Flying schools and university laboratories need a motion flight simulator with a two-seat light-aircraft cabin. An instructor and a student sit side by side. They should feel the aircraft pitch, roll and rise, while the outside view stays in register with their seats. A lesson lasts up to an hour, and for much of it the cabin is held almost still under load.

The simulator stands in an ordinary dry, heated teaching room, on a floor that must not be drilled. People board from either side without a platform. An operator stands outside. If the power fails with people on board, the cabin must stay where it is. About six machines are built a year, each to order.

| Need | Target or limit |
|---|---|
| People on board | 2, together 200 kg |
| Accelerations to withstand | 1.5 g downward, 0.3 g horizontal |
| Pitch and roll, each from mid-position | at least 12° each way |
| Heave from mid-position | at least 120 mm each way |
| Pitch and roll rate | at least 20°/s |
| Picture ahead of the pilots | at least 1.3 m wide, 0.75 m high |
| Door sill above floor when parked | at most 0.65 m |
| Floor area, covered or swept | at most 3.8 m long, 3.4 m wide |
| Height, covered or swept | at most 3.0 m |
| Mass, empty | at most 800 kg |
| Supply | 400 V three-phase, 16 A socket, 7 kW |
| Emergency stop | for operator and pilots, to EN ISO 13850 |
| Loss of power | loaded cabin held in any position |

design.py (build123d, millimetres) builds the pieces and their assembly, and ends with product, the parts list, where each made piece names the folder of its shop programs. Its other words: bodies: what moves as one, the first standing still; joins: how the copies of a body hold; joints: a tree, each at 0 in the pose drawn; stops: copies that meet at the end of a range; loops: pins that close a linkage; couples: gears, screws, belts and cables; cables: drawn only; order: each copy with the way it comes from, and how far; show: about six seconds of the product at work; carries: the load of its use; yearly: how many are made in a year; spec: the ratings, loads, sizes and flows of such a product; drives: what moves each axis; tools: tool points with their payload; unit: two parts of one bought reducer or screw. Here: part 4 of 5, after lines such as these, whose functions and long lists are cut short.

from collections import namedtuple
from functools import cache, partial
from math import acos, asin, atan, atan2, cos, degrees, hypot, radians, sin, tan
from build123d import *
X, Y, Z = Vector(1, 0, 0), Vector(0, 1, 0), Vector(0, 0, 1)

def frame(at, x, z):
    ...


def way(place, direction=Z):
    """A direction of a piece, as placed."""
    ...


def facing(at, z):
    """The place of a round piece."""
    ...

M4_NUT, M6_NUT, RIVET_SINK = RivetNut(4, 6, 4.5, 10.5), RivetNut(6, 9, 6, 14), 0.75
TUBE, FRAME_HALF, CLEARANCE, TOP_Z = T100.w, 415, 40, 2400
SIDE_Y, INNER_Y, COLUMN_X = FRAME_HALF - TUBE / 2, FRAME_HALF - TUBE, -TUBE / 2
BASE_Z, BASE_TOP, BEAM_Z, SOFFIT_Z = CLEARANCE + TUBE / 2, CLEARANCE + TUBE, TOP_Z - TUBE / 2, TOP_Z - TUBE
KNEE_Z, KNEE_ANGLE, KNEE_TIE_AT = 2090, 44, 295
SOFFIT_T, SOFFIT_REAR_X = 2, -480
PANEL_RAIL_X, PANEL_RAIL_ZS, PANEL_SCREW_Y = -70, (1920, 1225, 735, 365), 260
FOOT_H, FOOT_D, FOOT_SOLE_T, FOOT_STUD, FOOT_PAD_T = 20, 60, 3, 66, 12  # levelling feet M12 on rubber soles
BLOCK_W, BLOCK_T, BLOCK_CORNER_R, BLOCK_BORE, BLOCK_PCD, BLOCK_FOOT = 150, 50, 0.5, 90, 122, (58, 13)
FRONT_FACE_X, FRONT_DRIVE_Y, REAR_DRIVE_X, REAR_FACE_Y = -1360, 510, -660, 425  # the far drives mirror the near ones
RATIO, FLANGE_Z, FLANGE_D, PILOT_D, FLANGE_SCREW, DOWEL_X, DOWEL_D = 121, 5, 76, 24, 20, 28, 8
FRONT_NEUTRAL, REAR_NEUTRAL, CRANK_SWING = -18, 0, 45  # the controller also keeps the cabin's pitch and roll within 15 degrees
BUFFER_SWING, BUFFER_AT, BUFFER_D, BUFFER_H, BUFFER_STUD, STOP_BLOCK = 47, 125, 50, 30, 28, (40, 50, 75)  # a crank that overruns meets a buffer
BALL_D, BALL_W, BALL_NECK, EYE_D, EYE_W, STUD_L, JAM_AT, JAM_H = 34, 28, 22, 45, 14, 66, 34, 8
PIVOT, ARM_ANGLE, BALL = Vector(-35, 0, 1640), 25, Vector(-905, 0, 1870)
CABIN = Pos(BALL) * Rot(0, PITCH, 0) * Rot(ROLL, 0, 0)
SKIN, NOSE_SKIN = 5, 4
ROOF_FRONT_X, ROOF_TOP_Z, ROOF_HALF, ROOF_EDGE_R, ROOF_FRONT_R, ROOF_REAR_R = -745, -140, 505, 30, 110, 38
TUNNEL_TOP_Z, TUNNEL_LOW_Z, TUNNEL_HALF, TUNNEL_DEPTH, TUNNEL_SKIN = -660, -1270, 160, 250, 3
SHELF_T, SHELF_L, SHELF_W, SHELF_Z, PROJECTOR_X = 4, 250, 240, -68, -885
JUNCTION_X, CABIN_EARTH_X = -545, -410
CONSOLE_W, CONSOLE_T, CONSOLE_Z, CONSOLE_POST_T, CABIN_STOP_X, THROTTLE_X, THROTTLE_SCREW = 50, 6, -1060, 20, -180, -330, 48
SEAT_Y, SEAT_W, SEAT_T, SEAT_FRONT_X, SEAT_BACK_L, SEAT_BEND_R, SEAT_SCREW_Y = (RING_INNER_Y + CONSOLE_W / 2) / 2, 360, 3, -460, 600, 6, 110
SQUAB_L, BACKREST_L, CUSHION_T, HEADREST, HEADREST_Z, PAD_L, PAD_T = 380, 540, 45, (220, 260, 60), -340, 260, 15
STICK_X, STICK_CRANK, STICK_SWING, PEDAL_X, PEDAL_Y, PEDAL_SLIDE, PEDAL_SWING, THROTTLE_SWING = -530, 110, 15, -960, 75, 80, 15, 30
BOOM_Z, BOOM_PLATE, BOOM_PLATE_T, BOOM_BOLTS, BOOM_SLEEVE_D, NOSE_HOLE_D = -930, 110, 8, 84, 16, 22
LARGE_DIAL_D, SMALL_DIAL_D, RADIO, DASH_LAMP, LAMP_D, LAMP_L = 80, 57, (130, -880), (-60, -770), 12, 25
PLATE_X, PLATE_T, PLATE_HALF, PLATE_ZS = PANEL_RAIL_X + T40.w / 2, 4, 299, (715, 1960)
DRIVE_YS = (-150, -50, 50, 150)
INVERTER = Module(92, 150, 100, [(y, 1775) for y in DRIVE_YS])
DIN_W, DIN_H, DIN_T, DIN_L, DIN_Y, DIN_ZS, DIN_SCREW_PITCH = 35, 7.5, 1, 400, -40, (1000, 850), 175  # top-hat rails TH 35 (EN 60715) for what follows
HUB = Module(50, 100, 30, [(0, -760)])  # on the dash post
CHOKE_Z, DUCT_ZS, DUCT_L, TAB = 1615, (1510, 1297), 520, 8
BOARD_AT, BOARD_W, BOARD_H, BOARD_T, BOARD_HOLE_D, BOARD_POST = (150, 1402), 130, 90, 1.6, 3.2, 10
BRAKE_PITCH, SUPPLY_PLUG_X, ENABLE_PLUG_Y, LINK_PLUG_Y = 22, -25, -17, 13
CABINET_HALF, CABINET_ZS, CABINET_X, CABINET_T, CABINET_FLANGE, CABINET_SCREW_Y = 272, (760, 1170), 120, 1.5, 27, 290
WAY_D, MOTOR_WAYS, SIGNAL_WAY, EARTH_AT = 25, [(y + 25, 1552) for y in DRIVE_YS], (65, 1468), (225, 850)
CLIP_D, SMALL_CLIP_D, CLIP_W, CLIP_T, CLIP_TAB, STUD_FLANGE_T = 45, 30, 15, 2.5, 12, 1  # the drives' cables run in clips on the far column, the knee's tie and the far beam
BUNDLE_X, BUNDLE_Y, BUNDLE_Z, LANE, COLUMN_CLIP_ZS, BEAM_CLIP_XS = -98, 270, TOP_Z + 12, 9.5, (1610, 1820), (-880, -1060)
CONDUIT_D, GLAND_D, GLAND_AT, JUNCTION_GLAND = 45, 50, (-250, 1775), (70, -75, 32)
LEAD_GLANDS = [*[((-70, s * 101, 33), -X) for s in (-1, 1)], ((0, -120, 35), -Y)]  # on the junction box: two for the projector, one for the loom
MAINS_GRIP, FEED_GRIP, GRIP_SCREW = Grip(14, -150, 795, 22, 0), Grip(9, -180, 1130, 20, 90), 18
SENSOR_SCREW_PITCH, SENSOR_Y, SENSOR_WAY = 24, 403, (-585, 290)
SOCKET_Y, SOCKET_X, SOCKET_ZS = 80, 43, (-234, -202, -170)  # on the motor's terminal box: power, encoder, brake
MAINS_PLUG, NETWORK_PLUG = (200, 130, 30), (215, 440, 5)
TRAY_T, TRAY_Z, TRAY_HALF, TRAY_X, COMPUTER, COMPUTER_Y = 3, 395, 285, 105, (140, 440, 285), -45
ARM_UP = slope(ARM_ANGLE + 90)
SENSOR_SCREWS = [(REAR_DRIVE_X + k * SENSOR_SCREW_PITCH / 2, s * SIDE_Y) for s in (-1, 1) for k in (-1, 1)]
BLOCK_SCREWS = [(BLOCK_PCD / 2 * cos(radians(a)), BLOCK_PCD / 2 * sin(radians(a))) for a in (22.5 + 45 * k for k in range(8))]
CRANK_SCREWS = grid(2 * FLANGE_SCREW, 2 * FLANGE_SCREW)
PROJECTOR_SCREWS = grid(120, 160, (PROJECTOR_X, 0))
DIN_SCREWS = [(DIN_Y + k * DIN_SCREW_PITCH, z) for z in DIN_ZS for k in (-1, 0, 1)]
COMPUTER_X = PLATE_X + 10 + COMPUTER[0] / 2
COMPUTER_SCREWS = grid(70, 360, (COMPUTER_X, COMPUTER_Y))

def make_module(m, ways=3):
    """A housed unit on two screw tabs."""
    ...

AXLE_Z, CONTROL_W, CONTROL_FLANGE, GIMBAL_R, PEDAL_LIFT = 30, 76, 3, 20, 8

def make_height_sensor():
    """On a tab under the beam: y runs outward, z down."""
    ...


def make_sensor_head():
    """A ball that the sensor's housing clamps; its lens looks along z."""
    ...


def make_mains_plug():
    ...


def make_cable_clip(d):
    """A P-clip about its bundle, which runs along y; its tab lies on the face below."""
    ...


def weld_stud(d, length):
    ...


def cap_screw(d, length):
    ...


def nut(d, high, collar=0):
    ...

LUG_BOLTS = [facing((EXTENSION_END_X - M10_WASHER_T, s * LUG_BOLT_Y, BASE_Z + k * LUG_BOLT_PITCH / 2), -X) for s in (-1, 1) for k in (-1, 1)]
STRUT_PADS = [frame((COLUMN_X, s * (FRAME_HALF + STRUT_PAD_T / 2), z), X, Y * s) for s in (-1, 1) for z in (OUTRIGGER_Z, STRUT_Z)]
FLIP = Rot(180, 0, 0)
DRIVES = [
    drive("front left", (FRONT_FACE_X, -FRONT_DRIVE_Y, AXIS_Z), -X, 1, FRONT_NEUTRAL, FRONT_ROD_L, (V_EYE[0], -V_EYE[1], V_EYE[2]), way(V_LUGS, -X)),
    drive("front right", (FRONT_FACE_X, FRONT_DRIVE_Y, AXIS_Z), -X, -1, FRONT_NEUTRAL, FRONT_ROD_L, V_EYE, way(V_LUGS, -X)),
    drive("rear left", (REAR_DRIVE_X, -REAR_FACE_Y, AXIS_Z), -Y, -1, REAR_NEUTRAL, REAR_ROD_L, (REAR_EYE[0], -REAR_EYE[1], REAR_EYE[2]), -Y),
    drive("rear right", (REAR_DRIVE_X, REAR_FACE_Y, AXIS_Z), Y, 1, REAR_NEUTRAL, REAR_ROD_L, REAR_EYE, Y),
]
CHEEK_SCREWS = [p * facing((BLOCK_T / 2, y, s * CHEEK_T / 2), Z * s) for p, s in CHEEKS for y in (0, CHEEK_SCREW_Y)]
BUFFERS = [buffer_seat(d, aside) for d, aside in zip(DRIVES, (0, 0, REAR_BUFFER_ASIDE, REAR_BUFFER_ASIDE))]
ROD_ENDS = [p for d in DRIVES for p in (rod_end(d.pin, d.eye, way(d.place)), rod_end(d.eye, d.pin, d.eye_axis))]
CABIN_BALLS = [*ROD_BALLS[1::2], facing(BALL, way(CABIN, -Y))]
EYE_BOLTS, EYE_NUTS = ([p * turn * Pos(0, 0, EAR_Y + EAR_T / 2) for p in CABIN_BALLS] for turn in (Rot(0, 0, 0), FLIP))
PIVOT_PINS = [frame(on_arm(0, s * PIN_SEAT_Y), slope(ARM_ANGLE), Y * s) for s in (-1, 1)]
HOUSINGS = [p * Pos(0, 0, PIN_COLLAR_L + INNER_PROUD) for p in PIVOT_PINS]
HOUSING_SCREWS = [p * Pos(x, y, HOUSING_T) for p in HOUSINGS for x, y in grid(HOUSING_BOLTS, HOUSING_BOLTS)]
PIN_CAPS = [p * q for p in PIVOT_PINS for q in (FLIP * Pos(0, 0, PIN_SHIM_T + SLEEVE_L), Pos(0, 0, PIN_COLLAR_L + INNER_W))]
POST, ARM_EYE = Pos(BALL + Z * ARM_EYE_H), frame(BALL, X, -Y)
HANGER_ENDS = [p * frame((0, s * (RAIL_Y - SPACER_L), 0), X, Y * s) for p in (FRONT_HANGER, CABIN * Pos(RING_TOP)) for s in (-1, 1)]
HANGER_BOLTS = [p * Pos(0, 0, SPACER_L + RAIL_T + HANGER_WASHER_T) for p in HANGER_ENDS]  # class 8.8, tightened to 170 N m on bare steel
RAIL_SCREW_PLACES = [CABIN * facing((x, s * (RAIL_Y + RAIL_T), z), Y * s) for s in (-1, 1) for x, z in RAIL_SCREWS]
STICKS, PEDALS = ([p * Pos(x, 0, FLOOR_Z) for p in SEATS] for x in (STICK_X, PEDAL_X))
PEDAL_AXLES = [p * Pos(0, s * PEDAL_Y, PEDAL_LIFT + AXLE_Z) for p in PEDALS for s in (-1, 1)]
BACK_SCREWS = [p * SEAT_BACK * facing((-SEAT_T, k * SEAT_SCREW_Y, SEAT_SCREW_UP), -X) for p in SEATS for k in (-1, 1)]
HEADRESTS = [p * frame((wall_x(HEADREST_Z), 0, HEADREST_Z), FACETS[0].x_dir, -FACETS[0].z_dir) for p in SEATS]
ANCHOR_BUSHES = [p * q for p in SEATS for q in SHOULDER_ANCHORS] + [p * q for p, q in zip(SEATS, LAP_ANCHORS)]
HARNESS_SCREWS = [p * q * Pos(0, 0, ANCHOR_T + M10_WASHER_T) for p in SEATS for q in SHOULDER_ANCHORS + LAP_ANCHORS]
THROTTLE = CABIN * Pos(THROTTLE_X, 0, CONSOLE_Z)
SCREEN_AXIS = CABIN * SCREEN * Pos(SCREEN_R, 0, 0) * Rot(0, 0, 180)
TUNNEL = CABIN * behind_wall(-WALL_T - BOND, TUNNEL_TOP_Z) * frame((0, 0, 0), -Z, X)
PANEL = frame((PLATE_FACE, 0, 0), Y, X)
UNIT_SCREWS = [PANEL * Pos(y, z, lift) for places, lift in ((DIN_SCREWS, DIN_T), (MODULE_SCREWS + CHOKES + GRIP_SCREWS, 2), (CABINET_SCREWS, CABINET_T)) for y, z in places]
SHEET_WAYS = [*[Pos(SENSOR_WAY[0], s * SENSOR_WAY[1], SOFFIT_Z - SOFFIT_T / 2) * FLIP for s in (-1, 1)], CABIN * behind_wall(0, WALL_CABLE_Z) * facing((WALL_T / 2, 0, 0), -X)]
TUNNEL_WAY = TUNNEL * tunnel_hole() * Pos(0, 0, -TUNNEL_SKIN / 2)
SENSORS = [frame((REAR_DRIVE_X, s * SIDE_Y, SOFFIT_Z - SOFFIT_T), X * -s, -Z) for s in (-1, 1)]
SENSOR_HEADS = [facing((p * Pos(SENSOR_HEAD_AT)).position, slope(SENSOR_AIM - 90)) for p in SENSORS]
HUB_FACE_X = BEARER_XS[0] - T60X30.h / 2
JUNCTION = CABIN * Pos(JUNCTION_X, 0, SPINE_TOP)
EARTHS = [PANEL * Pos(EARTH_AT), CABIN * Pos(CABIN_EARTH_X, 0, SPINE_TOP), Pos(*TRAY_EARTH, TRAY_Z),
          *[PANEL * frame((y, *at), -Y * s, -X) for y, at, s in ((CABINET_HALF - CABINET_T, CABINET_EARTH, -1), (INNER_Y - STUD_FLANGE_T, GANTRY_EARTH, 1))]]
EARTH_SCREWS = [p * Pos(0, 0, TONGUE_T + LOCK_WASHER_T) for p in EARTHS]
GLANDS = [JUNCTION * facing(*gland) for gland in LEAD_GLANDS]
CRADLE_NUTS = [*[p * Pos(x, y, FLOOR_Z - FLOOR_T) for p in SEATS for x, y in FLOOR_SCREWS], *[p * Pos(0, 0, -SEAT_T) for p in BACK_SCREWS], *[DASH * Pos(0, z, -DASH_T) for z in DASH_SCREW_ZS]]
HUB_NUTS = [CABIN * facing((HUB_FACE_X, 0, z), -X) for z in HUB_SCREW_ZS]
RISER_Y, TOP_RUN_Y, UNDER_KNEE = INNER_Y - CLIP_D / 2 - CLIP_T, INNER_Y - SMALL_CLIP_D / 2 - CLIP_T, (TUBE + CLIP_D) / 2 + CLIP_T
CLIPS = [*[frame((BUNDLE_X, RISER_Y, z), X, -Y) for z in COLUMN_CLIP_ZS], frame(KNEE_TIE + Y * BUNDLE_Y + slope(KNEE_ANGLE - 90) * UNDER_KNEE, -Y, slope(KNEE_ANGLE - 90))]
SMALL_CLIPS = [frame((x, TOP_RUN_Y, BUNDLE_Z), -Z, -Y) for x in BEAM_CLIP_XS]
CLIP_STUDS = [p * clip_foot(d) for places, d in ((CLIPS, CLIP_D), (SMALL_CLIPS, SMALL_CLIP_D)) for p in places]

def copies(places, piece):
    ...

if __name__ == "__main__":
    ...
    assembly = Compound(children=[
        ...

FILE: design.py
        *copies([*[p * FLIP * Pos(0, 0, t) for p, t in zip(EARTHS[2:], (TRAY_T, CABINET_T))], EARTH_SCREWS[4]], nut(4, 3.2, 1.8)),  # Earth nut
        *copies(CLIPS, make_cable_clip(CLIP_D)),  # Cable clip
        *copies(SMALL_CLIPS, make_cable_clip(SMALL_CLIP_D)),  # Small cable clip
        *copies(CLIP_STUDS, weld_stud(6, 12)),  # Clip stud
        *copies([p * Pos(0, 0, CLIP_T) for p in CLIP_STUDS], nut(6, 5.2, 1.8)),  # Clip nut
        *copies(SENSORS, make_height_sensor()),  # Height sensor
        *copies(SENSOR_HEADS, make_sensor_head()),  # Sensor head
        *copies([facing((x, y, SOFFIT_Z - SOFFIT_T - 2), -Z) for x, y in SENSOR_SCREWS], cap_screw(5, 12)),  # Sensor screw
        CABIN * frame((HUB_FACE_X, *HUB.places[0]), -Y, -X) * make_module(HUB),  # Hub-1
        *copies([p * Pos(0, 0, 2) for p in HUB_NUTS], cap_screw(4, 12)),  # Hub screw
        facing(MAINS_PLUG, Y) * make_mains_plug(),  # Mains plug-1
        Pos(NETWORK_PLUG) * Box(35, 12, 2 * NETWORK_PLUG[2], align=(Align.MIN, Align.CENTER, Align.CENTER)),  # Network plug-1
    ])


# ---- The product
def n(name, *numbers):
    """Copies by their numbers."""
    return [f"{name}-{k}" for k in numbers]


def run(name, count, first=1):
    return n(name, *range(first, first + count))


def share(name, each, k):
    """The copies that belong to the k-th of several like groups."""
    return run(name, each, k * each + 1)


def made(material, finish, *names, **more):
    return {name: {"folder": name.lower().replace(" ", "_"), "material": material, "finish": finish, **more} for name in names}


def standard(**names):
    return {name.replace("_", " "): {"bought": size} for name, size in names.items()}


def unit(name, material, finish, grams, threads=()):
    return {"bought": name, "material": material, "finish": finish, "grams": grams, **({"threads": list(threads)} if threads else {})}


def thread(d, pitch, start, end, male=False):
    return {"male": male, "d": d, "pitch": pitch, "from": list(start), "to": list(end)}


def tapped(d, pitch, places, z0, z1):
    return [thread(d, pitch, (*p, z0), (*p, z1)) for p in places]


def put(names, direction=Z, travel=150):
    return {"put": [names] if isinstance(names, str) else names, "from": list(Vector(direction).normalized()), "travel": travel}


def each(names, direction=Z, travel=150):
    return [put(name, direction, travel) for name in names]


def fit(names, places, travel=60):
    """Pieces that go in along their own axes, those of one direction in one step."""
    ways = {}
    for name, place in zip(names, places):
        ways.setdefault(tuple(round(v, 6) for v in way(place)), []).append(name)
    return [put(group, direction, travel) for direction, group in ways.items()]


def reach_in(names, places, lift, way_out):
    """Pieces that come in from an open side and then go home along their own axes."""
    return [{"put": [name], "path": [list(way(place) * lift), list(way_out)]} for name, place in zip(names, places)]


def sideways(names, travel=150, place=Pos()):
    """Left and right copies, each from its own side."""
    return [put(name, way(place, Y) * (1 if k % 2 else -1), travel) for k, name in enumerate(names)]


def on_clip_studs(names):
    return [*reach_in(names[:2], CLIP_STUDS, 60, X * -200), *fit(names[2:3], CLIP_STUDS[2:], 30), *reach_in(names[3:], CLIP_STUDS[3:], 45, Z * 300)]


def group(name, first, *steps):
    return {"group": name, "steps": [{"put": [first] if isinstance(first, str) else first}, *steps]}


def joined(how, *pairs):
    return [[a, b, how] for first, others in pairs for a in ([first] if isinstance(first, str) else first) for b in ([others] if isinstance(others, str) else others)]


STEEL, BLUE, WHITE, BLACK = "mild steel S235", "#1470b0 paint", "#ecebe6 paint", "black paint"
GEARMOTOR = ("cycloidal reducer 121:1, 400 N m, tilting moment 900 N m, with PM brake motor frame 71, 1.5 kW 3000 rpm 400 V 3.2 A, "
             "brake 24 V 8 N m with varistor, forced fan 24 V 6 W, multi-turn encoder")
ROD_END = "high-misalignment rod end M16, male, bore 16, tilt 25 degrees, 23 kN"
EYE_BEARING = "high-misalignment spherical plain bearing 16 x 40 x 12, ball 28 wide, staking lips, tilt 25 degrees, 40 kN radial, 8 kN axial"
PIVOT_BEARING = "spherical plain bearing GE 20 UK, 20 x 35 x 16, tilt 9 degrees, 31 kN"
HEIGHT_SENSOR = "optical time-of-flight distance sensor 24 V, 100 to 1000 mm, class 1, with bracket and clamped swivel head"
FOOT = "levelling foot M12 x 66, base 60, rubber pad, 500 kg"
STICK, THROTTLE_UNIT = "two-axis flight stick unit with centring springs and Hall sensors, USB 5 V", "throttle quadrant with friction and Hall sensor, USB 5 V"
PEDAL = "rudder pedal unit with centring springs and Hall sensors, on a 160 mm slide with index pin, USB 5 V"

GEARMOTOR_PARTS = {"Reducer case": 1, "Reducer output": 1, "Cycloid discs": 1, "Reducer cam": 1, "Output bearing": 2, "Output seal": 1, "Motor housing": 1, "Motor stator": 1,
                   "Motor rotor": 1, "Motor bearing": 2, "Motor brake": 1, "Motor encoder": 1, "Motor fan": 1, "Motor cowl": 1}
RING_PIECES = ["Pillar", "Toe post", "Sill", "Heel post", "Shoulder post", "Roof tube"]
CRADLE_COUNTS = {"Hanger": 1, "Hanger end": 2, "Hanger block": 2, **dict.fromkeys(RING_PIECES, 2), "Bearer": 3, "Wall bearer": 3, "Harness bearer": 1, "Anchor bush": 6, "Nose bearer": 1, "Threshold": 2,
                 "Threshold bracket": 6, "Console post": 2, "Console": 1, "Dash post": 1, "Nose stub": 1, "Nose plate": 1}
STRAPS = ["Keel strap", "Belly strap", "Left pillar strap", "Right pillar strap"]
PIECES = {
    **made(STEEL, BLUE, "Base rail", "Base front", "Rung", "Cross tube", "Column", "Pivot sleeve", "Strut pad", "Knee", "Beam", "Head beam", "Head cap", "Gusset", "Gusset strip", "Knee brace",
           "Drive plate", "Panel rail", "Foot pad", "Lug", "Extension lug", "Extension rail", "Nose bar", "Nose top", "Nose cap", "Diagonal", "Foot block", "Outrigger", "Strut", "Strut plate",
           "Arm cheek", "Arm tie", "Arm leg", "Arm knee", "Arm nose", "Tube cap", "Arm post", "Arm eye", "Stop block", "Rear stop block"),
    **made(STEEL, "#a4a8b8 paint", "Soffit"),
    **made("steel DC01", BLUE, "Cabinet", "Cabinet floor", "Computer tray"),
    **made("galvanised steel DX51D", "zinc steel", "Mounting plate"),
    **made(STEEL, WHITE, "Roof front bar", "Roof rear bar", "Spine", "Front rail block", "Rail block", "V ear", "Tall V ear", "Rod ear", "Arm ear", "Projector shelf", "Side rail"),
    "Roof bar cap": {"folder": "tube_cap", "material": STEEL, "finish": WHITE},
    **made(STEEL, "dark grey paint", *CRADLE_COUNTS),
    **made("aluminium 6061-T6", "aluminium", "Drive block", "Drive cheek", "Bearing housing"),
    **made("structural steel S355", "zinc steel", "Sole"),
    **made("steel C45", "zinc steel", "Crank", "Stand off", "Pivot pin", "Pin cap", "Hanger spacer"),
    **made("stainless steel 304", "stainless steel", "Front rod", "Rear rod", "Rod tip"),
    **made("ABS", "#ecebe6 plastic", "Left side", "Right side", "Nose", "Roof", inside="dark grey paint"),
    **made("ABS", "#ecebe6 plastic", "Tunnel", *STRAPS),
    **made("aluminium 5052-H32", WHITE, "Rear wall", "Left jamb", "Right jamb"),
    **made("aluminium 5052-H32", "white paint", "Screen"),
    **made("aluminium 5052-H32", BLACK, "Seat pan", "Dash", "Visor", "Boom plate"),
    **made("aluminium 6063-T6", WHITE, "Screen rib", "Screen stile"),
    **made("aluminium 6063-T6", BLACK, "Mast", "Boom"),
    **made("plywood", BLACK, "Floor board"),
    **made("FR4", "green", "Interface board"),
    # Screws without a lock nut or lock washer go in with thread-locking compound
    **standard(Strut_screw="ISO4762 M10x16", Lug_bolt="ISO4762 M10x35", Lug_nut="ISO7040 M10", Foot_nut="ISO4035 M12", Sole_screw="ISO10642 M8x25", Mount_screw="ISO4762 M8x20",
               Cheek_screw="ISO7380 M6x14", Reducer_screw="ISO4762 M8x55", Crank_dowel="ISO2338 8x30", Crank_screw="ISO4762 M10x40", Crank_bolt="ISO4762 M16x110", Jam_nut="ISO4035 M16",
               Eye_bolt="ISO4762 M16x70", Eye_nut="ISO7040 M16", Post_bolt="ISO4017 M16x20", Pin_screw="ISO4762 M8x16", Lug_washer="ISO7089 M10", Harness_washer="ISO7089 M10",
               Housing_screw="ISO4762 M6x25", Rail_screw="ISO4762 M8x16", Hanger_bolt="ISO4017 M16x60", Throttle_screw="ISO7380 M6x10", Clip_nut="ISO7040 M6", Floor_screw="ISO7380 M6x30", Back_screw="ISO7380 M6x16",
               Harness_screw="ISO4017 M10x25", Control_screw="ISO7380 M6x25", Control_nut="ISO7040 M6", Dash_screw="ISO7380 M6x20", Radio_screw="ISO4762 M4x8", Boom_screw="ISO4762 M8x25",
               Projector_screw="ISO4762 M5x12", Junction_screw="ISO7380 M6x16", Plate_screw="ISO7380 M6x20", Unit_screw="ISO4762 M4x6", Board_screw="ISO4762 M3x6", Computer_screw="ISO7380 M6x10",
               Earth_screw="ISO4762 M4x6", Long_earth_screw="ISO4762 M4x12", Earth_nut="ISO10511 M4", Sensor_screw="ISO4762 M5x12", Hub_screw="ISO4762 M4x12"),
    "Levelling foot": unit(FOOT, "zinc steel", "zinc steel", 150, [thread(12, 1.75, (0, 0, -7), (0, 0, FOOT_STUD), True)]),
    "Foot sole": unit(FOOT, "rubber NBR", "black rubber", 10),
    "Reducer case": unit(GEARMOTOR, "ductile iron", "#9a9c94 paint", 3900, tapped(8, 1.25, BLOCK_SCREWS, -BLOCK_T, -BLOCK_T - 18)),
    "Reducer output": unit(GEARMOTOR, "steel", "blackened steel", 2200, tapped(10, 1.5, CRANK_SCREWS, FLANGE_Z, FLANGE_Z - 18)),
    "Cycloid discs": unit(GEARMOTOR, "bearing steel", "steel", 1300),
    "Reducer cam": unit(GEARMOTOR, "bearing steel", "steel", 170),
    "Output bearing": unit(GEARMOTOR, "bearing steel", "steel", 370),
    "Output seal": unit(GEARMOTOR, "rubber NBR", "black rubber", 15),
    "Motor housing": unit(GEARMOTOR, "aluminium", "#6c6e68 paint", 2200),
    "Motor stator": unit(GEARMOTOR, "electrical steel", "copper", 3400),
    "Motor rotor": unit(GEARMOTOR, "steel", "steel", 1900),
    "Motor bearing": unit(GEARMOTOR, "bearing steel", "steel", 45),
    "Motor brake": unit(GEARMOTOR, "steel", "zinc steel", 1500),
    "Motor encoder": unit(GEARMOTOR, "aluminium", "black plastic", 220),
    "Motor fan": unit(GEARMOTOR, "PA6", "black plastic", 220),
    "Motor cowl": unit(GEARMOTOR, "mild steel", "#5c5e5a paint", 600),
    "Rod end": unit(ROD_END, "zinc steel", "zinc steel", 135, [thread(16, 2, (0, 0, -STUD_L), (0, 0, -26), True)]),
    "Rod ball": unit(ROD_END, "bearing steel", "chrome", 80),
    "Eye ring": unit(EYE_BEARING, "stainless steel", "stainless steel", 40),
    "Eye ball": unit(EYE_BEARING, "bearing steel", "chrome", 80),
    "Inner ring": unit(PIVOT_BEARING, "bearing steel", "chrome", 35),
    "Outer ring": unit(PIVOT_BEARING, "bearing steel", "steel", 30),
    "Crank buffer": unit("rubber stop buffer 50 x 30, one stud M10 x 28", "rubber NR", "black rubber", 110, [thread(10, 1.5, (0, 0, -BUFFER_STUD), (0, 0, 0), True)]),
    "Squab": unit(f"upholstered seat cushion {SQUAB_L} x {SEAT_W} x {CUSHION_T}, hook-and-loop backing", "foam", "black fabric", 650),
    "Backrest": unit(f"upholstered back cushion {BACKREST_L} x {SEAT_W} x {CUSHION_T}, hook-and-loop backing", "foam", "black fabric", 900),
    "Headrest": unit("upholstered head cushion {} x {} x {}, hook-and-loop backing".format(*HEADREST), "foam", "black fabric", 300),
    "Tube pad": unit(f"impact foam angle {PAD_T} thick, {PAD_L} long, self-adhesive", "foam", "black rubber", 45),
    "Harness": unit("four-point harness with rotary buckle, length adjusters and steel anchor plates for M10 or 7/16 inch bolts", "fabric", "dark grey fabric", 900),
    "Stick base": unit(STICK, "aluminium", "black plastic", 900),
    "Stick": unit(STICK, "aluminium", "black plastic", 350),
    "Pedal rail": unit(PEDAL, "aluminium", "aluminium", 480),
    "Pedal base": unit(PEDAL, "aluminium", "black plastic", 1800),
    "Pedal": unit(PEDAL, "aluminium", "aluminium", 300),
    "Throttle base": unit(THROTTLE_UNIT, "aluminium", "black plastic", 350),
    "Throttle lever": unit(THROTTLE_UNIT, "aluminium", "black plastic", 80),
    "Large dial": unit("simulator flight instrument 80 mm, lit, USB 5 V 1 W", "ABS", "#d8dce0 plastic", 220, [thread(LARGE_DIAL_D, 2, (0, 0, -45), (0, 0, 0), True)]),
    "Large dial ring": unit("instrument lock ring 80 mm", "PA6", "black plastic", 14, [thread(LARGE_DIAL_D, 2, (0, 0, -12), (0, 0, 0))]),
    "Small dial": unit("simulator engine instrument 57 mm, lit, USB 5 V 1 W", "ABS", "#d8dce0 plastic", 120, [thread(SMALL_DIAL_D, 2, (0, 0, -45), (0, 0, 0), True)]),
    "Small dial ring": unit("instrument lock ring 57 mm", "PA6", "black plastic", 10, [thread(SMALL_DIAL_D, 2, (0, 0, -12), (0, 0, 0))]),
    "Radio": unit("simulator radio panel, USB 5 V 2 W", "ABS", "#501418 plastic", 350),
    "Projector": unit("short-throw projector 230 V 250 W, throw ratio 0.55, lens shift 50 %", "ABS", "#b4b4b0 plastic", 3200, tapped(5, 0.8, [(x - PROJECTOR_X, y) for x, y in PROJECTOR_SCREWS], 0, 12)),
    "Junction box": unit("junction box with 230 V terminals, 5 V 30 W supply, HDBaseT receiver (HDMI, USB) and conduit gland", "ABS", "#ecebe6 plastic", 1600, [thread(20, 1.5, at, Vector(at) - out * 10) for at, out in LEAD_GLANDS]),
    "Inverter": unit("servo inverter 400 V 1.5 kW, 4 A, 8 A peak, with heat sink and fan, two-channel safe torque off, ready contact, brake relay 24 V 2 A and RS-485", "PC-ABS V0", "#e6e6e4 plastic", 1500),
    "Braking resistor": unit("braking resistor 200 ohm 100 W, housed, 165 x 40 x 20", "aluminium", "aluminium", 260),
    "Choke": unit("toroidal motor choke 3 x 1.5 mH 8 A", "electrical steel", "#77736c paint", 900),
    "Duct": unit("slotted wiring duct 40 x 45, self-adhesive", "PVC", "white plastic", 180),
    "Controller": unit("motion controller 24 V 8 W, Ethernet and RS-485", "PC-ABS V0", "#8a9a98 plastic", 600),
    "Supply": unit("enclosed power supply 24 V 240 W, 10 A", "aluminium", "#2a8088 paint", 900),
    "DIN rail": unit(f"top-hat rail EN 60715 TH 35 x 7.5, {DIN_L} long", "zinc steel", "zinc steel", 140),
    "Breaker": unit("circuit breaker 400 V C16, 4 poles, IP20, with rail clip", "PC-ABS V0", "light grey plastic", 450),
    "Residual current breaker": unit("residual current breaker 400 V 25 A, 30 mA type B, 4 poles, IP20, with rail clip", "PC-ABS V0", "light grey plastic", 450),
    "Contactor": unit("contactor 400 V 25 A, coil 24 V, mirror contact, IP20, with rail clip", "PC-ABS V0", "grey plastic", 500),
    "Safety relay": unit("two-channel safety relay 24 V 6 A, monitored reset, one instant and three delayed contacts, with rail clip", "PC-ABS V0", "yellow plastic", 380),
    "Terminals": unit("terminal blocks 400 V 32 A, 24 ways with earth and end stops, IP20, with rail clips", "PA6", "grey plastic", 300),
    "Board post": unit("hexagon standoff M3 x 10, male and female", "brass", "brass", 2, [thread(3, 0.5, (0, 0, -6), (0, 0, 0), True), thread(3, 0.5, (0, 0, BOARD_POST), (0, 0, 3))]),
    "Stop button": unit("emergency stop head 22 mm, 40 mm mushroom, twist release", "PA6", "red plastic", 35, [thread(22, 1.5, (0, 0, -20), (0, 0, 0), True)]),
    "Push button": unit("push button head 22 mm", "PA6", "light grey plastic", 20, [thread(22, 1.5, (0, 0, -20), (0, 0, 0), True)]),
    "Lamp": unit("panel indicator lamp 12 mm, LED, 5 to 24 V DC", "brass", "chrome", 12, [thread(LAMP_D, 0.75, (0, 0, -LAMP_L), (0, 0, 0), True)]),
    "Lamp nut": unit("panel nut M12 x 0.75", "brass", "nickel", 3, [thread(LAMP_D, 0.75, (0, 0, 0), (0, 0, 3))]),
    **{name: unit(f"rubber-lined steel cable clip for a {d} mm bundle, {CLIP_W} wide, long tab with an 8 mm hole", "zinc steel", "zinc steel", grams) for name, d, grams in (("Cable clip", CLIP_D, 26), ("Small cable clip", SMALL_CLIP_D, 19))},
    **{name: unit(f"weld stud ISO 13918 M{d} x {length}", "mild steel", "copper", grams, [thread(d, pitch, (0, 0, 2), (0, 0, length), True)])
       for name, d, pitch, length, grams in (("Clip stud", 6, 1, 12, 2.6), ("Earth stud", 4, 0.7, 10, 1))},
    "Contact block": unit("contact block with ring nut 22 mm, 2 contacts 24 V 6 A", "PA6", "black plastic", 30, [thread(22, 1.5, (0, 0, 0), (0, 0, -22))]),
    "Earth lug": unit("insulated ring cable lug M4 for a 2.5 mm2 earth lead", "copper", "blue plastic", 1),
    "Lock washer": unit("spring lock washer M4, DIN 127 B, 4.1 x 7.6 x 0.9", "spring steel", "zinc steel", 0.2),
    **{f"{name} grommet": unit(f"cable grommet for a 25 mm hole in a {wall} mm wall", "rubber EPDM", "black rubber", 3) for name, wall in (("Plate", PLATE_T), ("Sheet", SOFFIT_T), ("Tunnel", TUNNEL_SKIN))},
    **{f"{name} cord grip": unit(f"saddle cord grip for {grip.d} mm cable, two screws M4", "PA6", "black plastic", 12) for name, grip in (("Mains", MAINS_GRIP), ("Feed", FEED_GRIP))},
    "Cable gland": unit("cable gland M20 with strain relief, for 7 to 13 mm cable", "PA6", "light grey plastic", 10, [thread(20, 1.5, (0, 0, -8), (0, 0, 0), True)]),
    **{name: unit(f"blind rivet nut M{size.d}, countersunk head, for a 3 mm wall", "zinc steel", "zinc steel", grams, [thread(size.d, pitch, (0, 0, -size.neck), (0, 0, -size.length))])
       for name, size, pitch, grams in (("Rivet nut", M6_NUT, 1, 3.5), ("Small rivet nut", M4_NUT, 0.7, 1.2))},
    "Floor washer": unit("wide washer ISO 7093, 6.4 x 18 x 1.6", "zinc steel", "zinc steel", 2.8),
    "Hanger washer": unit("thick washer DIN 7349 M16, 17 x 40 x 6", "zinc steel", "zinc steel", 48),
    "Boom sleeve": unit(f"spacer sleeve 8.4 x {BOOM_SLEEVE_D} x {SKIN}", "zinc steel", "zinc steel", 5.7),
    "Crank washer": unit("wedge-lock washer pair M16, 17 x 25.4 x 3.4", "steel", "zinc steel", 7),
    "Eye shim": unit("hardened shim pack 16 x 26, 2.6 to 3.4 thick in steps of 0.1", "spring steel", "steel", 7.6),
    "Pin shim": unit("shim pack DIN 988 20 x 28, 0.2 to 2 thick in steps of 0.1", "spring steel", "steel", 2.4),
    "Conduit gland": unit("conduit gland M50 for 45 mm conduit", "PA6", "black plastic", 45, [thread(GLAND_D, 1.5, (0, 0, -10), (0, 0, 0), True)]),
    "Gland nut": unit("gland lock nut M50", "PA6", "black plastic", 8, [thread(GLAND_D, 1.5, (0, 0, 0), (0, 0, 6))]),
    "Height sensor": unit(HEIGHT_SENSOR, "ABS", "#b8c4b0 plastic", 54),
    "Sensor head": unit(HEIGHT_SENSOR, "ABS", "#b8c4b0 plastic", 6),
    "Hub": unit("powered USB hub 5 V 20 W, 16 ports", "ABS", "black plastic", 200),
    "Mains plug": unit("CEE plug 400 V 16 A, 5 poles", "PA6", "red plastic", 160),
    "Network plug": unit("RJ45 plug with boot", "PC", "light grey plastic", 4),
    "Computer": unit("industrial computer 230 V 400 W, with HDBaseT transmitter card (HDMI, USB)", "mild steel", "#84888e paint", 9000, tapped(6, 1, [(x - COMPUTER_X, y - COMPUTER_Y) for x, y in COMPUTER_SCREWS], 0, 12)),
}

BODIES = {"frame": ["Base front-1"]}
for k, d in enumerate(DRIVES):
    BODIES[f"{d.name} crank"] = [*[f"{p}-{k + 1}" for p in ("Reducer output", "Cycloid discs", "Crank", "Crank dowel", "Stand off", "Crank bolt", "Crank washer")], *share("Crank screw", 4, k), f"Rod ball-{2 * k + 1}"]
    BODIES[f"{d.name} rotor"] = [f"Motor rotor-{k + 1}", f"Reducer cam-{k + 1}"]
    BODIES[f"{d.name} rod"] = [f"{'Front' if k < 2 else 'Rear'} rod-{k % 2 + 1}", *[c for p in ("Rod end", "Jam nut", "Rod tip") for c in share(p, 2, k)]]
BODIES["arm"] = [*[c for p in ("Arm cheek", "Arm leg", "Tube cap", "Bearing housing", "Outer ring") for c in run(p, 2)], *run("Housing screw", 8),
                 "Arm tie-1", "Arm knee-1", "Arm nose-1", "Arm post-1", "Post bolt-1", "Arm eye-1", "Eye ring-1"]
CABIN_COUNTS = {"Roof front bar": 1, "Roof rear bar": 1, "Roof bar cap": 2, "Spine": 1, "Front rail block": 2, "Rail block": 2, "V ear": 1, "Tall V ear": 1, "Rod ear": 4, "Arm ear": 2, "Projector shelf": 1,
                "Side rail": 2, "Rail screw": 12, "Hanger bolt": 4, "Hanger washer": 4, "Hanger spacer": 4, **CRADLE_COUNTS, "Floor board": 2, "Floor screw": 12, "Seat pan": 2, "Back screw": 4,
                "Squab": 2, "Backrest": 2, "Headrest": 2, "Tube pad": 4, "Harness": 2, "Harness screw": 8, "Harness washer": 8, "Floor washer": 20, "Stick base": 2, "Pedal rail": 2, "Control screw": 16,
                "Control nut": 16, "Throttle base": 1, "Throttle screw": 2, "Dash": 1, "Visor": 1, "Dash screw": 2, "Large dial": 4, "Large dial ring": 4, "Small dial": 4, "Small dial ring": 4,
                "Radio": 1, "Radio screw": 2, "Left side": 1, "Right side": 1, "Nose": 1, "Roof": 1, **dict.fromkeys(STRAPS, 1), "Left jamb": 1, "Right jamb": 1, "Rear wall": 1, "Tunnel": 1,
                "Screen": 1, "Screen rib": 2, "Screen stile": 2, "Mast": 1, "Boom": 1, "Boom plate": 1, "Boom screw": 4, "Boom sleeve": 4, "Projector": 1, "Projector screw": 4, "Junction box": 1,
                "Junction screw": 2, "Eye ball": 1, "Eye bolt": 5, "Eye nut": 5, "Hub": 1, "Hub screw": 2, "Eye shim": 10, "Small rivet nut": 3, "Cable gland": 3, "Tunnel grommet": 1, "Long earth screw": 1}
BODIES["cabin"] = [*[c for p, count in CABIN_COUNTS.items() for c in run(p, count)], *n("Rod ball", 2, 4, 6, 8), "Stop button-2", "Contact block-4", "Lamp-2", "Lamp nut-2",
                   "Earth lug-2", "Lock washer-2", "Sheet grommet-3", *run("Rivet nut", 20, 9)]
PILOTS = ("pilot", "co-pilot")
PEDAL_NAMES = [f"{pilot} {foot} pedal" for pilot in PILOTS for foot in ("left", "right")]
BODIES |= {f"{pilot} {body}": [f"{piece}-{k}"] for k, pilot in enumerate(PILOTS, 1) for body, piece in (("stick", "Stick"), ("pedal slide", "Pedal base"))}
BODIES |= {name: [f"Pedal-{k}"] for k, name in enumerate(PEDAL_NAMES, 1)} | {"throttle": ["Throttle lever-1"]}

COLUMNS = run("Column", 2)
JOINS = joined("weld",  # MAG fillet and butt welds; TIG on stainless steel and aluminium; seams and the cut edges beside them are dressed before painting
               (run("Base rail", 2), ["Base front-1", "Rung-1"]), (COLUMNS, ["Cross tube-1", *run("Panel rail", 4)]), (run("Knee", 2), "Cross tube-2"),
               (run("Beam", 2), ["Cross tube-3", "Head beam-1", "Soffit-1"]), ("Head beam-1", [*run("Head cap", 2), *run("Drive plate", 2), *run("Stop block", 2), "Soffit-1"]), ("Base front-1", run("Foot pad", 2)),
               ("Nose bar-1", ["Nose top-1", *run("Extension rail", 2), *run("Diagonal", 2), *run("Foot block", 2)]), ("Nose top-1", [*run("Nose cap", 2), *run("Extension rail", 2)]),
               ("Arm tie-1", [*run("Arm cheek", 2), *run("Arm leg", 2)]), ("Arm knee-1", [*run("Arm leg", 2), *run("Tube cap", 2), "Arm nose-1"]), ("Arm nose-1", "Arm post-1"),
               ("Arm eye-1", ["Arm nose-1", "Arm post-1"]), ("Column-2", [*run("Clip stud", 2), "Earth stud-1"]), ("Cross tube-2", "Clip stud-3"), ("Beam-2", run("Clip stud", 2, 4)), ("Cabinet-1", "Cabinet floor-1"),
               ("Roof front bar-1", ["Spine-1", *run("Front rail block", 2), "V ear-1", "Tall V ear-1", "Projector shelf-1"]), ("Spine-1", run("Arm ear", 2)),
               ("Roof rear bar-1", ["Spine-1", *run("Rail block", 2), *run("Rod ear", 4), *run("Roof bar cap", 2)]),
               (run("Roof tube", 2), "Hanger-1"), (run("Sill", 2), run("Bearer", 3)), (run("Toe post", 2), "Nose bearer-1"), (run("Heel post", 2), run("Wall bearer", 3)),
               ("Harness bearer-1", run("Shoulder post", 2) + run("Anchor bush", 4)), ("Console-1", run("Console post", 2)),
               *[(f"{RING_PIECES[j - 1]}-{k}", f"{RING_PIECES[j]}-{k}") for j in range(6) for k in (1, 2)], ("Hanger-1", run("Hanger end", 2)), ("Bearer-1", "Dash post-1"),
               ("Nose stub-1", ["Nose bearer-1", "Nose plate-1"]), ("Dash-1", "Visor-1"), (run("Screen rib", 2), [*run("Screen stile", 2), "Mast-1"]), ("Boom-1", ["Mast-1", "Boom plate-1"]),
               *[(f"{'Front' if k < 2 else 'Rear'} rod-{k % 2 + 1}", share("Rod tip", 2, k)) for k in range(4)])
for k, post in enumerate(COLUMNS):
    rail, knee, beam, brace, plates = f"Base rail-{k + 1}", f"Knee-{k + 1}", f"Beam-{k + 1}", f"Knee brace-{k + 1}", share("Strut plate", 2, k)
    JOINS += joined("weld", (post, [rail, knee, brace, f"Foot pad-{k + 3}", f"Pivot sleeve-{k + 1}", *share("Strut pad", 2, k)]), (rail, [brace, f"Lug-{k + 1}"]), (beam, [knee, f"Drive plate-{k + 3}", f"Rear stop block-{k + 1}"]),
                    (share("Gusset", 2, k), [post, knee, beam, f"Gusset strip-{k + 1}"]), (f"Extension rail-{k + 1}", [f"Diagonal-{k + 1}", f"Extension lug-{k + 1}"]),
                    (f"Outrigger-{k + 1}", [plates[0], f"Strut-{k + 1}", f"Foot block-{k + 3}"]), (f"Strut-{k + 1}", plates[1]),
                    (f"Hanger block-{k + 1}", [f"Roof tube-{k + 1}", f"Shoulder post-{k + 1}"]), (f"Sill-{k + 1}", f"Anchor bush-{k + 5}"), (f"Bearer-{k + 2}", f"Console post-{k + 1}"),
                    (run("Threshold bracket", 6)[k::2], [f"Sill-{k + 1}", f"Threshold-{k + 1}"]))
    JOINS += joined("press", (f"Inner ring-{k + 1}", f"Pivot pin-{k + 1}"), (f"Outer ring-{k + 1}", f"Bearing housing-{k + 1}"))
    JOINS += joined("glue",  # hook-and-loop tape and adhesive backing
                    (f"Seat pan-{k + 1}", [f"Squab-{k + 1}", f"Backrest-{k + 1}"]), ("Rear wall-1", f"Headrest-{k + 1}"), (f"Roof tube-{k + 1}", f"Tube pad-{k + 1}"), (f"Shoulder post-{k + 1}", f"Tube pad-{k + 3}"))
JOINS += joined("glue",  # methacrylate between ABS parts; the polyurethane beads and fillets on rear wall and jambs and the foam tape on screen and ducts have no thickness
                (["Left side-1", "Right side-1"], ["Nose-1", "Roof-1", "Rear wall-1"]), ("Left side-1", "Right side-1"), ("Rear wall-1", ["Roof-1", "Tunnel-1", *run("Wall bearer", 2, 2)]),
                (["Left side-1", "Right side-1"], ["Keel strap-1", "Belly strap-1"]), ("Nose-1", "Belly strap-1"), ("Left jamb-1", "Threshold-1"), ("Right jamb-1", "Threshold-2"),
                *[([f"{side} side-1", "Nose-1"], [f"{side} pillar strap-1", f"{side} jamb-1"]) for side in ("Left", "Right")],
                ("Screen-1", run("Screen rib", 2)), ("Mounting plate-1", run("Duct", 2)))
JOINS += joined("press", *[(f"Crank dowel-{k}", f"Crank-{k}") for k in (1, 2, 3, 4)])  # the bare crank lies on the anvil, and a collar stops the ram
JOINS += joined("stake", ("Eye ring-1", "Arm eye-1"))
SWITCHGEAR = ["Breaker-1", "Residual current breaker-1", *run("Contactor", 2), "Safety relay-1"]
JOINS += joined("snap", (SWITCHGEAR, "DIN rail-1"), ("Terminals-1", "DIN rail-2"))
JOINS += joined("crimp",  # rivet nuts are upset behind the wall
                *[(f"Panel rail-{k + 1}", share("Rivet nut", 2, k)) for k in range(4)], *[(f"Bearer-{k + 1}", run("Rivet nut", 2, 9 + 2 * k) + run("Rivet nut", 2, 15 + 2 * k)) for k in range(3)],
                ("Wall bearer-1", run("Rivet nut", 4, 21)), ("Dash post-1", run("Rivet nut", 2, 25) + run("Small rivet nut", 2)),
                ("Spine-1", [*run("Rivet nut", 2, 27), "Small rivet nut-3"]))

AFT, RIGHT, UP = (way(CABIN, v) for v in (X, Y, Z))
GANTRY_ORDER = [
    {"put": ["Base front-1"]}, *sideways(run("Base rail", 2)), put("Rung-1"), *each(COLUMNS, X), put("Cross tube-1", X), put(run("Panel rail", 4), X), put(run("Foot pad", 4), -Z, 25),
    *sideways(run("Knee brace", 2)), *sideways(run("Lug", 2)), *sideways(run("Knee", 2)), put("Cross tube-2", X + Z), *sideways(run("Beam", 2)), put("Cross tube-3"), put("Head beam-1", -X),
    *sideways(run("Head cap", 2)), put(run("Gusset", 4), -X - Z), put(run("Gusset strip", 2), -X - Z), put("Soffit-1", -Z), put(run("Drive plate", 4)),
    *sideways(run("Pivot sleeve", 2)), *fit(run("Strut pad", 4), STRUT_PADS), put(run("Stop block", 2), -X), *sideways(run("Rear stop block", 2)), *fit(run("Crank buffer", 4), BUFFERS),
    put(run("Rivet nut", 8), X, 30), put("Earth stud-1", -Y, 30), *on_clip_studs(run("Clip stud", 5)),
    group("extension", "Nose bar-1", put("Nose top-1"), *sideways(run("Nose cap", 2)), put(run("Extension rail", 2), X), put(run("Diagonal", 2)), put(run("Extension lug", 2), X),
          *sideways(run("Foot block", 2))),
    put("@extension", -X, 400), put(run("Lug washer", 4), -X, 30), *fit(run("Lug bolt", 4), LUG_BOLTS), put(run("Lug nut", 4), X, 30),
]
for k, s in enumerate((-1, 1)):
    GANTRY_ORDER += [group(f"outrigger {k + 1}", f"Outrigger-{k + 1}", put(f"Strut-{k + 1}"), put(share("Strut plate", 2, k), Y * -s), put(f"Foot block-{k + 3}", Y * s)),
                     put(f"@outrigger {k + 1}", Y * s), put(share("Strut screw", 4, k), Y * s, 30)]
for k in range(8):
    GANTRY_ORDER += [group(f"foot {k + 1}", [f"Levelling foot-{k + 1}", f"Foot sole-{k + 1}"], put(f"Foot nut-{k + 1}", Z, 60)), put(f"@foot {k + 1}", -Z, 60)]

DRIVE_ORDER = []
for k, d in enumerate(DRIVES):
    out, i = way(d.place), k + 1
    cheeks = [step for j in (0, 1) for step in (put(f"Drive cheek-{2 * k + j + 1}", way(CHEEK_SCREWS[4 * k + 2 * j])), put(share("Cheek screw", 2, 2 * k + j), way(CHEEK_SCREWS[4 * k + 2 * j]), 30))] if k < 2 else []
    DRIVE_ORDER += [group(f"{d.name} drive", f"Drive block-{i}", put(f"Sole-{i}", -Z), put(share("Sole screw", 4, k), -Z, 40),
                          put([c for p, count in GEARMOTOR_PARTS.items() for c in share(p, count, k)], -out, 200), put(share("Reducer screw", 8, k), out, 70), *cheeks,
                          group(f"crank {i}", f"Crank-{i}", put(f"Crank dowel-{i}", -out, 40)), put(f"@crank {i}", out, 50),
                          put(share("Crank screw", 4, k), out), put(f"Stand off-{i}", out, 30)),
                    put(f"@{d.name} drive", Z, 300), put(share("Mount screw", 4, k), Z, 30)]

ARM_ORDER = [
    group("arm", "Arm tie-1", *sideways(run("Arm cheek", 2)), put(run("Arm leg", 2), ARM_UP), put("Arm knee-1", ARM_UP), *sideways(run("Tube cap", 2)), put("Arm nose-1", -X), put("Arm post-1", -X),
          put("Post bolt-1"), put("Arm eye-1", -Z), put(["Eye ring-1", "Eye ball-1"], -Y, 40)),
    put("@arm", -X, 300), put(run("Pin shim", 2), X, 80), *fit(run("Pivot pin", 2), PIVOT_PINS, 140),
]
for k, place in enumerate(HOUSINGS):
    ARM_ORDER += [group(f"arm bearing {k + 1}", f"Bearing housing-{k + 1}", put([f"Inner ring-{k + 1}", f"Outer ring-{k + 1}"], -way(place), 30)), put(f"@arm bearing {k + 1}", way(place), 40)]
ARM_ORDER += [*fit(run("Housing screw", 8), HOUSING_SCREWS), *fit(run("Pin cap", 4), PIN_CAPS, 30), *fit(run("Pin screw", 4), PIN_CAPS, 30)]

PANEL_ORDER = [
    group("mounting plate", "Mounting plate-1", put(run("Plate grommet", 5), X, 30), *each(["Earth lug-1", "Lock washer-1", "Earth screw-1"], X, 30), put("Conduit gland-1", -X, 40), put("Gland nut-1", X, 30)),
    put("@mounting plate", X, 200), put(run("Plate screw", 6), X, 30), put(run("Sheet grommet", 2), -Z, 30),
    put(run("Height sensor", 2) + run("Sensor head", 2), -Z, 40), put(run("Sensor screw", 4), -Z, 40), *on_clip_studs(run("Cable clip", 3) + run("Small cable clip", 2)), *on_clip_studs(run("Clip nut", 5)),
    *each(["Earth lug-5", "Lock washer-5", "Earth nut-3"], -Y, 30), put(run("DIN rail", 2), X), put(run("Unit screw", len(DIN_SCREWS)), X, 30),
    put([*run("Inverter", 4), *run("Braking resistor", 4), *run("Choke", 4), *run("Duct", 2), "Controller-1", "Supply-1", *SWITCHGEAR, "Terminals-1", "Mains cord grip-1", "Feed cord grip-1"], X, 200),
    put(run("Unit screw", len(UNIT_SCREWS))[len(DIN_SCREWS):-4], X, 130), put(run("Board post", 6), X, 30), put("Interface board-1", X), put(run("Board screw", 6), X, 30),
    group("cabinet", "Cabinet-1", put("Cabinet floor-1", -Z), put(["Stop button-1", *run("Push button", 2), "Lamp-1"], X, 40), put([*run("Contact block", 3), "Lamp nut-1"], -X, 40),
          *each(["Earth lug-4", "Lock washer-4", "Long earth screw-3"], -Y, 30), put("Earth nut-2", Y, 30)),
    put("@cabinet", X, 250), put(run("Unit screw", 4, len(UNIT_SCREWS) - 3), X, 30),
    group("computer", "Computer tray-1", put("Computer-1"), put(run("Computer screw", 4), -Z, 30), *each(["Earth lug-3", "Lock washer-3", "Long earth screw-2"], Z, 30), put("Earth nut-1", -Z, 30)),
    put("@computer", X, 250), put(run("Plate screw", 2, 7), X, 30),
    put(["Mains plug-1", "Network plug-1"]),
]

SEAT_ORDER = []
for k, s in enumerate((-1, 1)):
    i = k + 1
    SEAT_ORDER += [group(f"floor {i}", f"Floor board-{i}", put([f"Stick base-{i}", f"Stick-{i}"], UP), put([f"Pedal rail-{i}", f"Pedal base-{i}", *share("Pedal", 2, k)], UP),
                         put(share("Control screw", 8, k), UP, 40), put(share("Floor washer", 8, k), -UP, 30), put(share("Control nut", 8, k), -UP, 30)),
                   {"put": [f"@floor {i}"], "path": [list(UP * 125), list(RIGHT * s * 550)]}, {"put": [f"Seat pan-{i}"], "path": [list(UP * 105), list(AFT * -30), list(RIGHT * s * 550)]},
                   put(run("Floor washer", 2, 17 + 2 * k), UP, 30), put(share("Floor screw", 6, k), UP, 40), put(share("Back screw", 2, k), way(BACK_SCREWS[0]), 30),
                   put(f"Squab-{i}", UP, 60), put(f"Backrest-{i}", way(BACK_SCREWS[0]), 60), put(f"Harness-{i}", UP - AFT, 100),
                   *[step for piece in ("Harness washer", "Harness screw")
                     for step in fit(run(piece, 2, 4 * k + 1), HARNESS_SCREWS[4 * k:], 30) + reach_in(run(piece, 2, 4 * k + 3), HARNESS_SCREWS[4 * k + 2:], 30, UP * 500)]]
RINGS = [step for k, s in ((1, -1), (2, 1)) for step in (group(f"side frame {k}", f"Pillar-{k}", *each([f"{p}-{k}" for p in RING_PIECES[1:]], RIGHT, 60)), put(f"@side frame {k}", RIGHT * s))]
CABIN_ORDER = [
    group("cabin", "Bearer-1", *RINGS, put(run("Bearer", 2, 2), -UP), put("Nose bearer-1", -AFT), put(["Wall bearer-1", "Harness bearer-1"], -AFT), put(run("Wall bearer", 2, 2), AFT), put("Hanger-1", UP),
          *fit(run("Hanger end", 2) + run("Hanger block", 2), HANGER_ENDS), *fit(run("Anchor bush", 6), ANCHOR_BUSHES), *sideways(run("Threshold bracket", 6), 60, CABIN), put(run("Threshold", 2), UP),
          put(run("Console post", 2), UP), put("Console-1", UP), put("Dash post-1", AFT), put("Nose stub-1", -AFT), put("Nose plate-1", -AFT),
          *fit(run("Rivet nut", len(CRADLE_NUTS), 9), CRADLE_NUTS, 30), put(run("Small rivet nut", 2), -AFT, 30), put("Hub-1", -AFT, 100), put(run("Hub screw", 2), -AFT, 50),
          put("Stop button-2", UP, 40), put("Contact block-4", -UP, 40), put(["Throttle base-1", "Throttle lever-1"], UP, 100), put(run("Throttle screw", 2), UP, 60), *SEAT_ORDER,
          group("instrument panel", "Dash-1", put("Visor-1", UP), put([*run("Large dial", 4), *run("Small dial", 4), "Radio-1", "Lamp-2"], AFT, 120),
                put([*run("Large dial ring", 4), *run("Small dial ring", 4), "Lamp nut-2"], -AFT, 60), put(run("Radio screw", 2), AFT, 30)),
          {"put": ["@instrument panel"], "path": [list(AFT * 300), list(UP * -100), list(RIGHT * -1000)]}, put(run("Dash screw", 2), AFT, 40),
          *[put(pad, RIGHT * (-1 if k % 2 else 1), 60) for k, pad in enumerate(run("Tube pad", 4))],
          group("nose", "Nose-1", put(["Belly strap-1", "Left pillar strap-1", "Right pillar strap-1"], AFT, 60)), put("@nose", -AFT, 600),
          group("left side", "Left side-1", put("Keel strap-1", UP, 40)), *sideways(["@left side", "Right side-1"], 700, CABIN), *sideways(["Left jamb-1", "Right jamb-1"], 150, CABIN), put("Roof-1", UP, 250),
          group("rear wall", "Rear wall-1", put("Sheet grommet-3", way(SHEET_WAYS[2]), 30)), put("@rear wall", AFT), put("Tunnel-1", way(TUNNEL)), put("Tunnel grommet-1", way(TUNNEL_WAY), 30),
          *fit(run("Headrest", 2), HEADRESTS), *fit(run("Hanger spacer", 4), HANGER_ENDS),
          group("roof frame", "Spine-1", put("Roof front bar-1", -AFT), put("Roof rear bar-1", AFT), *sideways(run("Front rail block", 2), 60, CABIN), put(run("Rail block", 2), -UP),
                put(["V ear-1", "Tall V ear-1"], UP), put(run("Arm ear", 2), UP),
                put(run("Rod ear", 4), -AFT), *sideways(run("Roof bar cap", 2), 60, CABIN), put("Projector shelf-1", -AFT), *sideways(run("Side rail", 2), 100, CABIN),
                *fit(run("Rail screw", 12), RAIL_SCREW_PLACES, 30), put([*run("Rivet nut", 2, 27), "Small rivet nut-3"], UP, 30)),
          put("@roof frame", UP, 250), *fit(run("Hanger washer", 4), HANGER_BOLTS, 30), *fit(run("Hanger bolt", 4), HANGER_BOLTS, 80),
          group("screen", "Boom-1", put("Boom plate-1", AFT), put("Mast-1", UP), put(run("Screen rib", 2), AFT), put(run("Screen stile", 2), way(SCREEN_AXIS, X)), put("Screen-1", AFT)),
          put(run("Boom sleeve", 4), -AFT, 30), put("@screen", -AFT, 300), put(run("Boom screw", 4), -AFT, 30)),
    {"put": ["@cabin"], "path": [list(UP * -90), list(X * -2600)]},
]
ROD_ORDER = []
for k, d in enumerate(DRIVES):
    ends = [step for j in (2 * k, 2 * k + 1) for step in (group(f"rod end {j + 1}", [f"Rod end-{j + 1}", f"Rod ball-{j + 1}"], put(f"Jam nut-{j + 1}", -way(ROD_ENDS[j]), 50)),
                                                          put(f"@rod end {j + 1}", way(ROD_ENDS[j]), 60))]
    path = [d.eye_axis.cross(-X).normalized() * 60, X * -500] if k < 2 else [AFT * -50, Y * (600 if k % 2 else -600)]
    ROD_ORDER += [group(f"{d.name} rod", BODIES[f"{d.name} rod"][0], *fit(share("Rod tip", 2, k), ROD_ENDS[2 * k:], 40), *ends),
                  {"put": [f"@{d.name} rod"], "path": [list(move) for move in path]}, *each([f"Crank washer-{k + 1}", f"Crank bolt-{k + 1}"], way(d.place), 130)]
for k, (ball, end) in enumerate(zip(CABIN_BALLS, [*ROD_ENDS[1::2], POST])):
    across = way(ball).cross(way(end))
    ROD_ORDER.append(put(share("Eye shim", 2, k), across * across.dot(UP - AFT), 40))
ROD_ORDER += [*fit(run("Eye bolt", 5), EYE_BOLTS, 80), *fit(run("Eye nut", 5), EYE_NUTS, 35),
              put("Projector-1", UP, 100), put(run("Projector screw", 4), -UP, 30),
              group("junction box", "Junction box-1", *fit(run("Cable gland", 3), GLANDS, 20)), put("@junction box", UP, 100), put(run("Junction screw", 2), UP, 30),
              *each(["Earth lug-2", "Lock washer-2", "Long earth screw-1"], UP, 30)]

JOINTS = [{"name": "arm swing", "type": "hinge", "on": "frame", "moves": "arm", "at": list(PIVOT), "axis": [0, 1, 0]},
          {"name": "cabin ball", "type": "ball", "on": "arm", "moves": "cabin", "at": list(BALL), "axis": list(RIGHT)}]

for d in DRIVES:
    at, axis = list(d.place.position), list(way(d.place) * d.hand)
    JOINTS += [{"name": d.name, "type": "hinge", "on": "frame", "moves": f"{d.name} crank", "at": at, "axis": axis, "range": [round(d.neutral + s * CRANK_SWING - d.angle) for s in (-1, 1)]},
               {"name": f"{d.name} motor", "type": "hinge", "on": "frame", "moves": f"{d.name} rotor", "at": at, "axis": axis},
               {"name": f"{d.name} pin", "type": "ball", "on": f"{d.name} crank", "moves": f"{d.name} rod", "at": list(d.pin), "axis": axis}]


def control(name, kind, on, place, axis, swing, *unit_parts):
    """A control's joint; the springs, friction or index pin of its bought unit keep it."""
    return {"name": name, "type": kind, "on": on, "moves": name, "at": list(place.position), "axis": list(axis), "range": [-swing, swing], "holds_by": list(unit_parts)}


JOINTS.append(control("throttle", "hinge", "cabin", THROTTLE * Pos(0, 0, AXLE_Z), RIGHT, THROTTLE_SWING, "Throttle base-1", "Throttle lever-1"))
for k, pilot in enumerate(PILOTS):
    slide, base = f"{pilot} pedal slide", f"Pedal base-{k + 1}"
    JOINTS += [control(f"{pilot} stick", "ball", "cabin", STICKS[k] * Pos(0, 0, AXLE_Z), UP, STICK_SWING, f"Stick base-{k + 1}", f"Stick-{k + 1}"),
               control(slide, "slide", "cabin", PEDALS[k] * Pos(0, 0, PEDAL_LIFT), AFT, PEDAL_SLIDE, f"Pedal rail-{k + 1}", base),
               *[control(PEDAL_NAMES[j], "hinge", slide, PEDAL_AXLES[j], RIGHT, PEDAL_SWING, base, f"Pedal-{j + 1}") for j in (2 * k, 2 * k + 1)]]


def flight(seconds, *angles):
    return {"move": {d.name: round(d.neutral + a - d.angle, 1) for d, a in zip(DRIVES, angles)}, "seconds": seconds}


def bent(d, points, body="frame"):
    """The way of a cable round corners, bent at 3.3 diameters."""
    points = [Vector(p) for p in points]
    runs = [(b - a).normalized() for a, b in zip(points, points[1:])]
    marks = [(points[0], runs[0])]
    for corner, a, b in zip(points[1:], runs, runs[1:]):
        back = 3.3 * d * tan(radians(a.get_angle(b)) / 2)
        marks += [(corner - a * back, a), (corner + b * back, b)]
    marks.append((points[-1], runs[-1]))
    return [[body, list(p), list(v)] for (p, v), (before, _) in zip(marks, [(marks[0][0] + Z * 9, Z), *marks]) if (p - before).length > 0.5]


def cable(d, finish, *through):
    return {"d": d, "finish": f"{finish} rubber", "through": [mark for part in through for mark in part]}


def placed(place, *points):
    return [(place * Pos(p)).position for p in points]


def wire(d, finish, *points):
    """A lead on the mounting plate, through points (y, z, depth)."""
    return cable(d, finish, bent(d, placed(PANEL, *points)))


def cabin_lead(d, *points):
    return cable(d, "black", bent(d, placed(CABIN, *points), "cabin"))


def under_knee(lane, y, z):
    """A point of the bundle's slope inside the gantry's far bend; lane is measured from the bundle's middle."""
    return Vector(COLUMN_X - (UNDER_KNEE + lane + (z - KNEE_Z) * cos(radians(KNEE_ANGLE))) / sin(radians(KNEE_ANGLE)), y, z)


def riser(lane, y, way_y, way_z):
    """From a grommet across the cabin's side of the mounting plate, up through the column's clips and past the top rail, to the foot of that slope."""
    x, clipped, clear = BUNDLE_X - lane, y + RISER_Y - BUNDLE_Y, BUNDLE_X - lane - 14
    foot_z = KNEE_Z + ((COLUMN_X - clear) * sin(radians(KNEE_ANGLE)) - UNDER_KNEE - lane) / cos(radians(KNEE_ANGLE))
    return [Vector(p) for p in ((x, way_y, way_z), (x, clipped, way_z), (x, clipped, COLUMN_CLIP_ZS[1] + 20), (clear, y, PANEL_RAIL_ZS[0] - 25), (clear, y, foot_z))]


def drive_cables(k):
    """Power from the choke, encoder to the inverter, brake and fan from the inverter's brake relay and 24 V."""
    (way_y, way_z), lane, inboard = MOTOR_WAYS[k], LANE * (1.5 - k), -1 if k % 3 == 0 else 1
    leads = [(9, -8, (2, 5), CHOKE_Z - 27, 30), (7, 2, (-5, -2.5), INVERTER_LOW, 68), (5, 10, (2.5, -6.8), INVERTER_LOW, 78)]  # across, place in the bundle and in the grommet, start
    cables = []
    for j, (d, aside, (u, v), start_z, depth) in enumerate(leads):
        y, start = BUNDLE_Y + aside, [(way_y + u, start_z, depth), (way_y + u, way_z + v, depth)]
        turn, socket = placed(DRIVES[k].place, *[(inboard * x, SOCKET_Y, SOCKET_ZS[j]) for x in (SOCKET_X + 60, SOCKET_X)])
        top = under_knee(lane, y, BUNDLE_Z - 5 + 10 * k if k < 2 else TOP_Z + 40 + 10 * (j - 1) * inboard)
        along = [(BEAM_CLIP_XS[0] + 100, y, top.Z), *[(x, TOP_RUN_Y + aside, top.Z) for x in (BEAM_CLIP_XS[0] + 25, turn.X)]]
        over = [[*along, (turn.X, turn.Y, top.Z), turn], [*along, (turn.X, TOP_RUN_Y + aside, turn.Z)], [(top.X, turn.Y, top.Z), turn], [turn]][k]
        cables.append(cable(d, "black", bent(d, [*placed(PANEL, *start), *riser(lane, y, *start[-1][:2]), top, *over, socket])))
    return cables


def brake_feed(k):
    """From a brake's plug on the interface board, along the duct, to its inverter's brake relay."""
    slot, rise, depth = 125 + 25 * k, DRIVE_YS[k] + 50, 14 + 6 * k
    return wire(5, "red", (BOARD_AT[0] + BRAKE_PITCH * (k - 1.5), BOARD_AT[1] + BOARD_H / 2, 17), (slot, 1480, depth), *[(y, DUCT_ZS[0], depth) for y in (slot, rise) if slot != rise],
                (rise, 1665, depth), (rise - 10, INVERTER_LOW, 24))


def sensor_lead(s):
    """From the controller, with the bundle, over the soffit, and in a loop to a height sensor."""
    y, z, lane, above, (way_x, way_y) = BUNDLE_Y + 16, SIGNAL_WAY[1] - 3 * s, 3 * s, SOFFIT_Z + 16, SENSOR_WAY
    start = [(15 + 5 * s, 1452, 40), (15 + 5 * s, z, 40), (SIGNAL_WAY[0], z, 40)]
    loop = [(way_x, s * way_y, above), (way_x, s * way_y, SOFFIT_Z - 55), (REAR_DRIVE_X + 40, s * 350, SOFFIT_Z - 85), *[(REAR_DRIVE_X + 17, s * SENSOR_Y, SOFFIT_Z - drop) for drop in (60, 24)]]
    return cable(4, "grey", bent(4, [*placed(PANEL, *start), *riser(lane, y, *start[-1][:2]), under_knee(lane, y, above), (way_x + 35, y, above), *loop]))


def conduit(lift=0):
    """The arch from the mounting plate to the junction box, with its slack lying on the roof; or a lead inside it."""
    return [["frame", [PLATE_X - 14, GLAND_AT[0], GLAND_AT[1] + lift], [-1, 0, 0]], ["frame", [-330, -245, 1855 + lift], [-1, 0.03, 0.3]],
            ["cabin", list(placed(CABIN, (60, -200, lift - 12))[0]), list(way(CABIN, Vector(-1, 0, -0.3)))],
            ["cabin", list(placed(CABIN, (-190, -190, ROOF_TOP_Z + 33 + lift))[0]), list(way(CABIN, Vector(-1, 0.3, 0)))],
            *[["cabin", list(placed(JUNCTION, Vector(JUNCTION_GLAND) + Vector(out, 0, lift))[0]), list(-AFT)] for out in (30, 0)]]


def to_cabin(d, lift, depth, *points, finish="grey"):
    """A lead up the left edge of the mounting plate and through the conduit."""
    y, z = GLAND_AT
    return cable(d, finish, bent(d, placed(PANEL, *points, (y, 1230, depth), (y, z + lift, depth), (y, z + lift, -16)))[:-1], conduit(lift))


def from_hub(k, x, y, z):
    """A lead from the hub's face to an instrument's back."""
    port = (16 if y > 0 else -16, HUB.places[0][1] + 28 - 6 * k)
    return cabin_lead(4, (HUB_FACE_X - HUB.d, *port), (LEAD_X, *port), (LEAD_X, y, z), (x, y, z))


LEAD_X, LOOM_X = -1135, -1074  # where the leads and the loom rise behind the instrument panel
LOOM = [(JUNCTION_X, -120, -40), (JUNCTION_X, -190, -40), *[(x, -250, ROOF_TOP_Z + 7) for x in (JUNCTION_X + 90, 212)], (214, 90, -170), (222, 205, -300), (238, 135, -530), (262, 0, -690),
        (290, 0, -787), (100, 0, -831), (-20, 0, -1275), (CABIN_STOP_X, 0, -1297)]  # a sleeve with USB, 5 V and the stop loop, which leaves it under the console
INVERTER_LOW, INVERTER_TOP = (INVERTER.places[0][1] + s * INVERTER.h / 2 for s in (-1, 1))
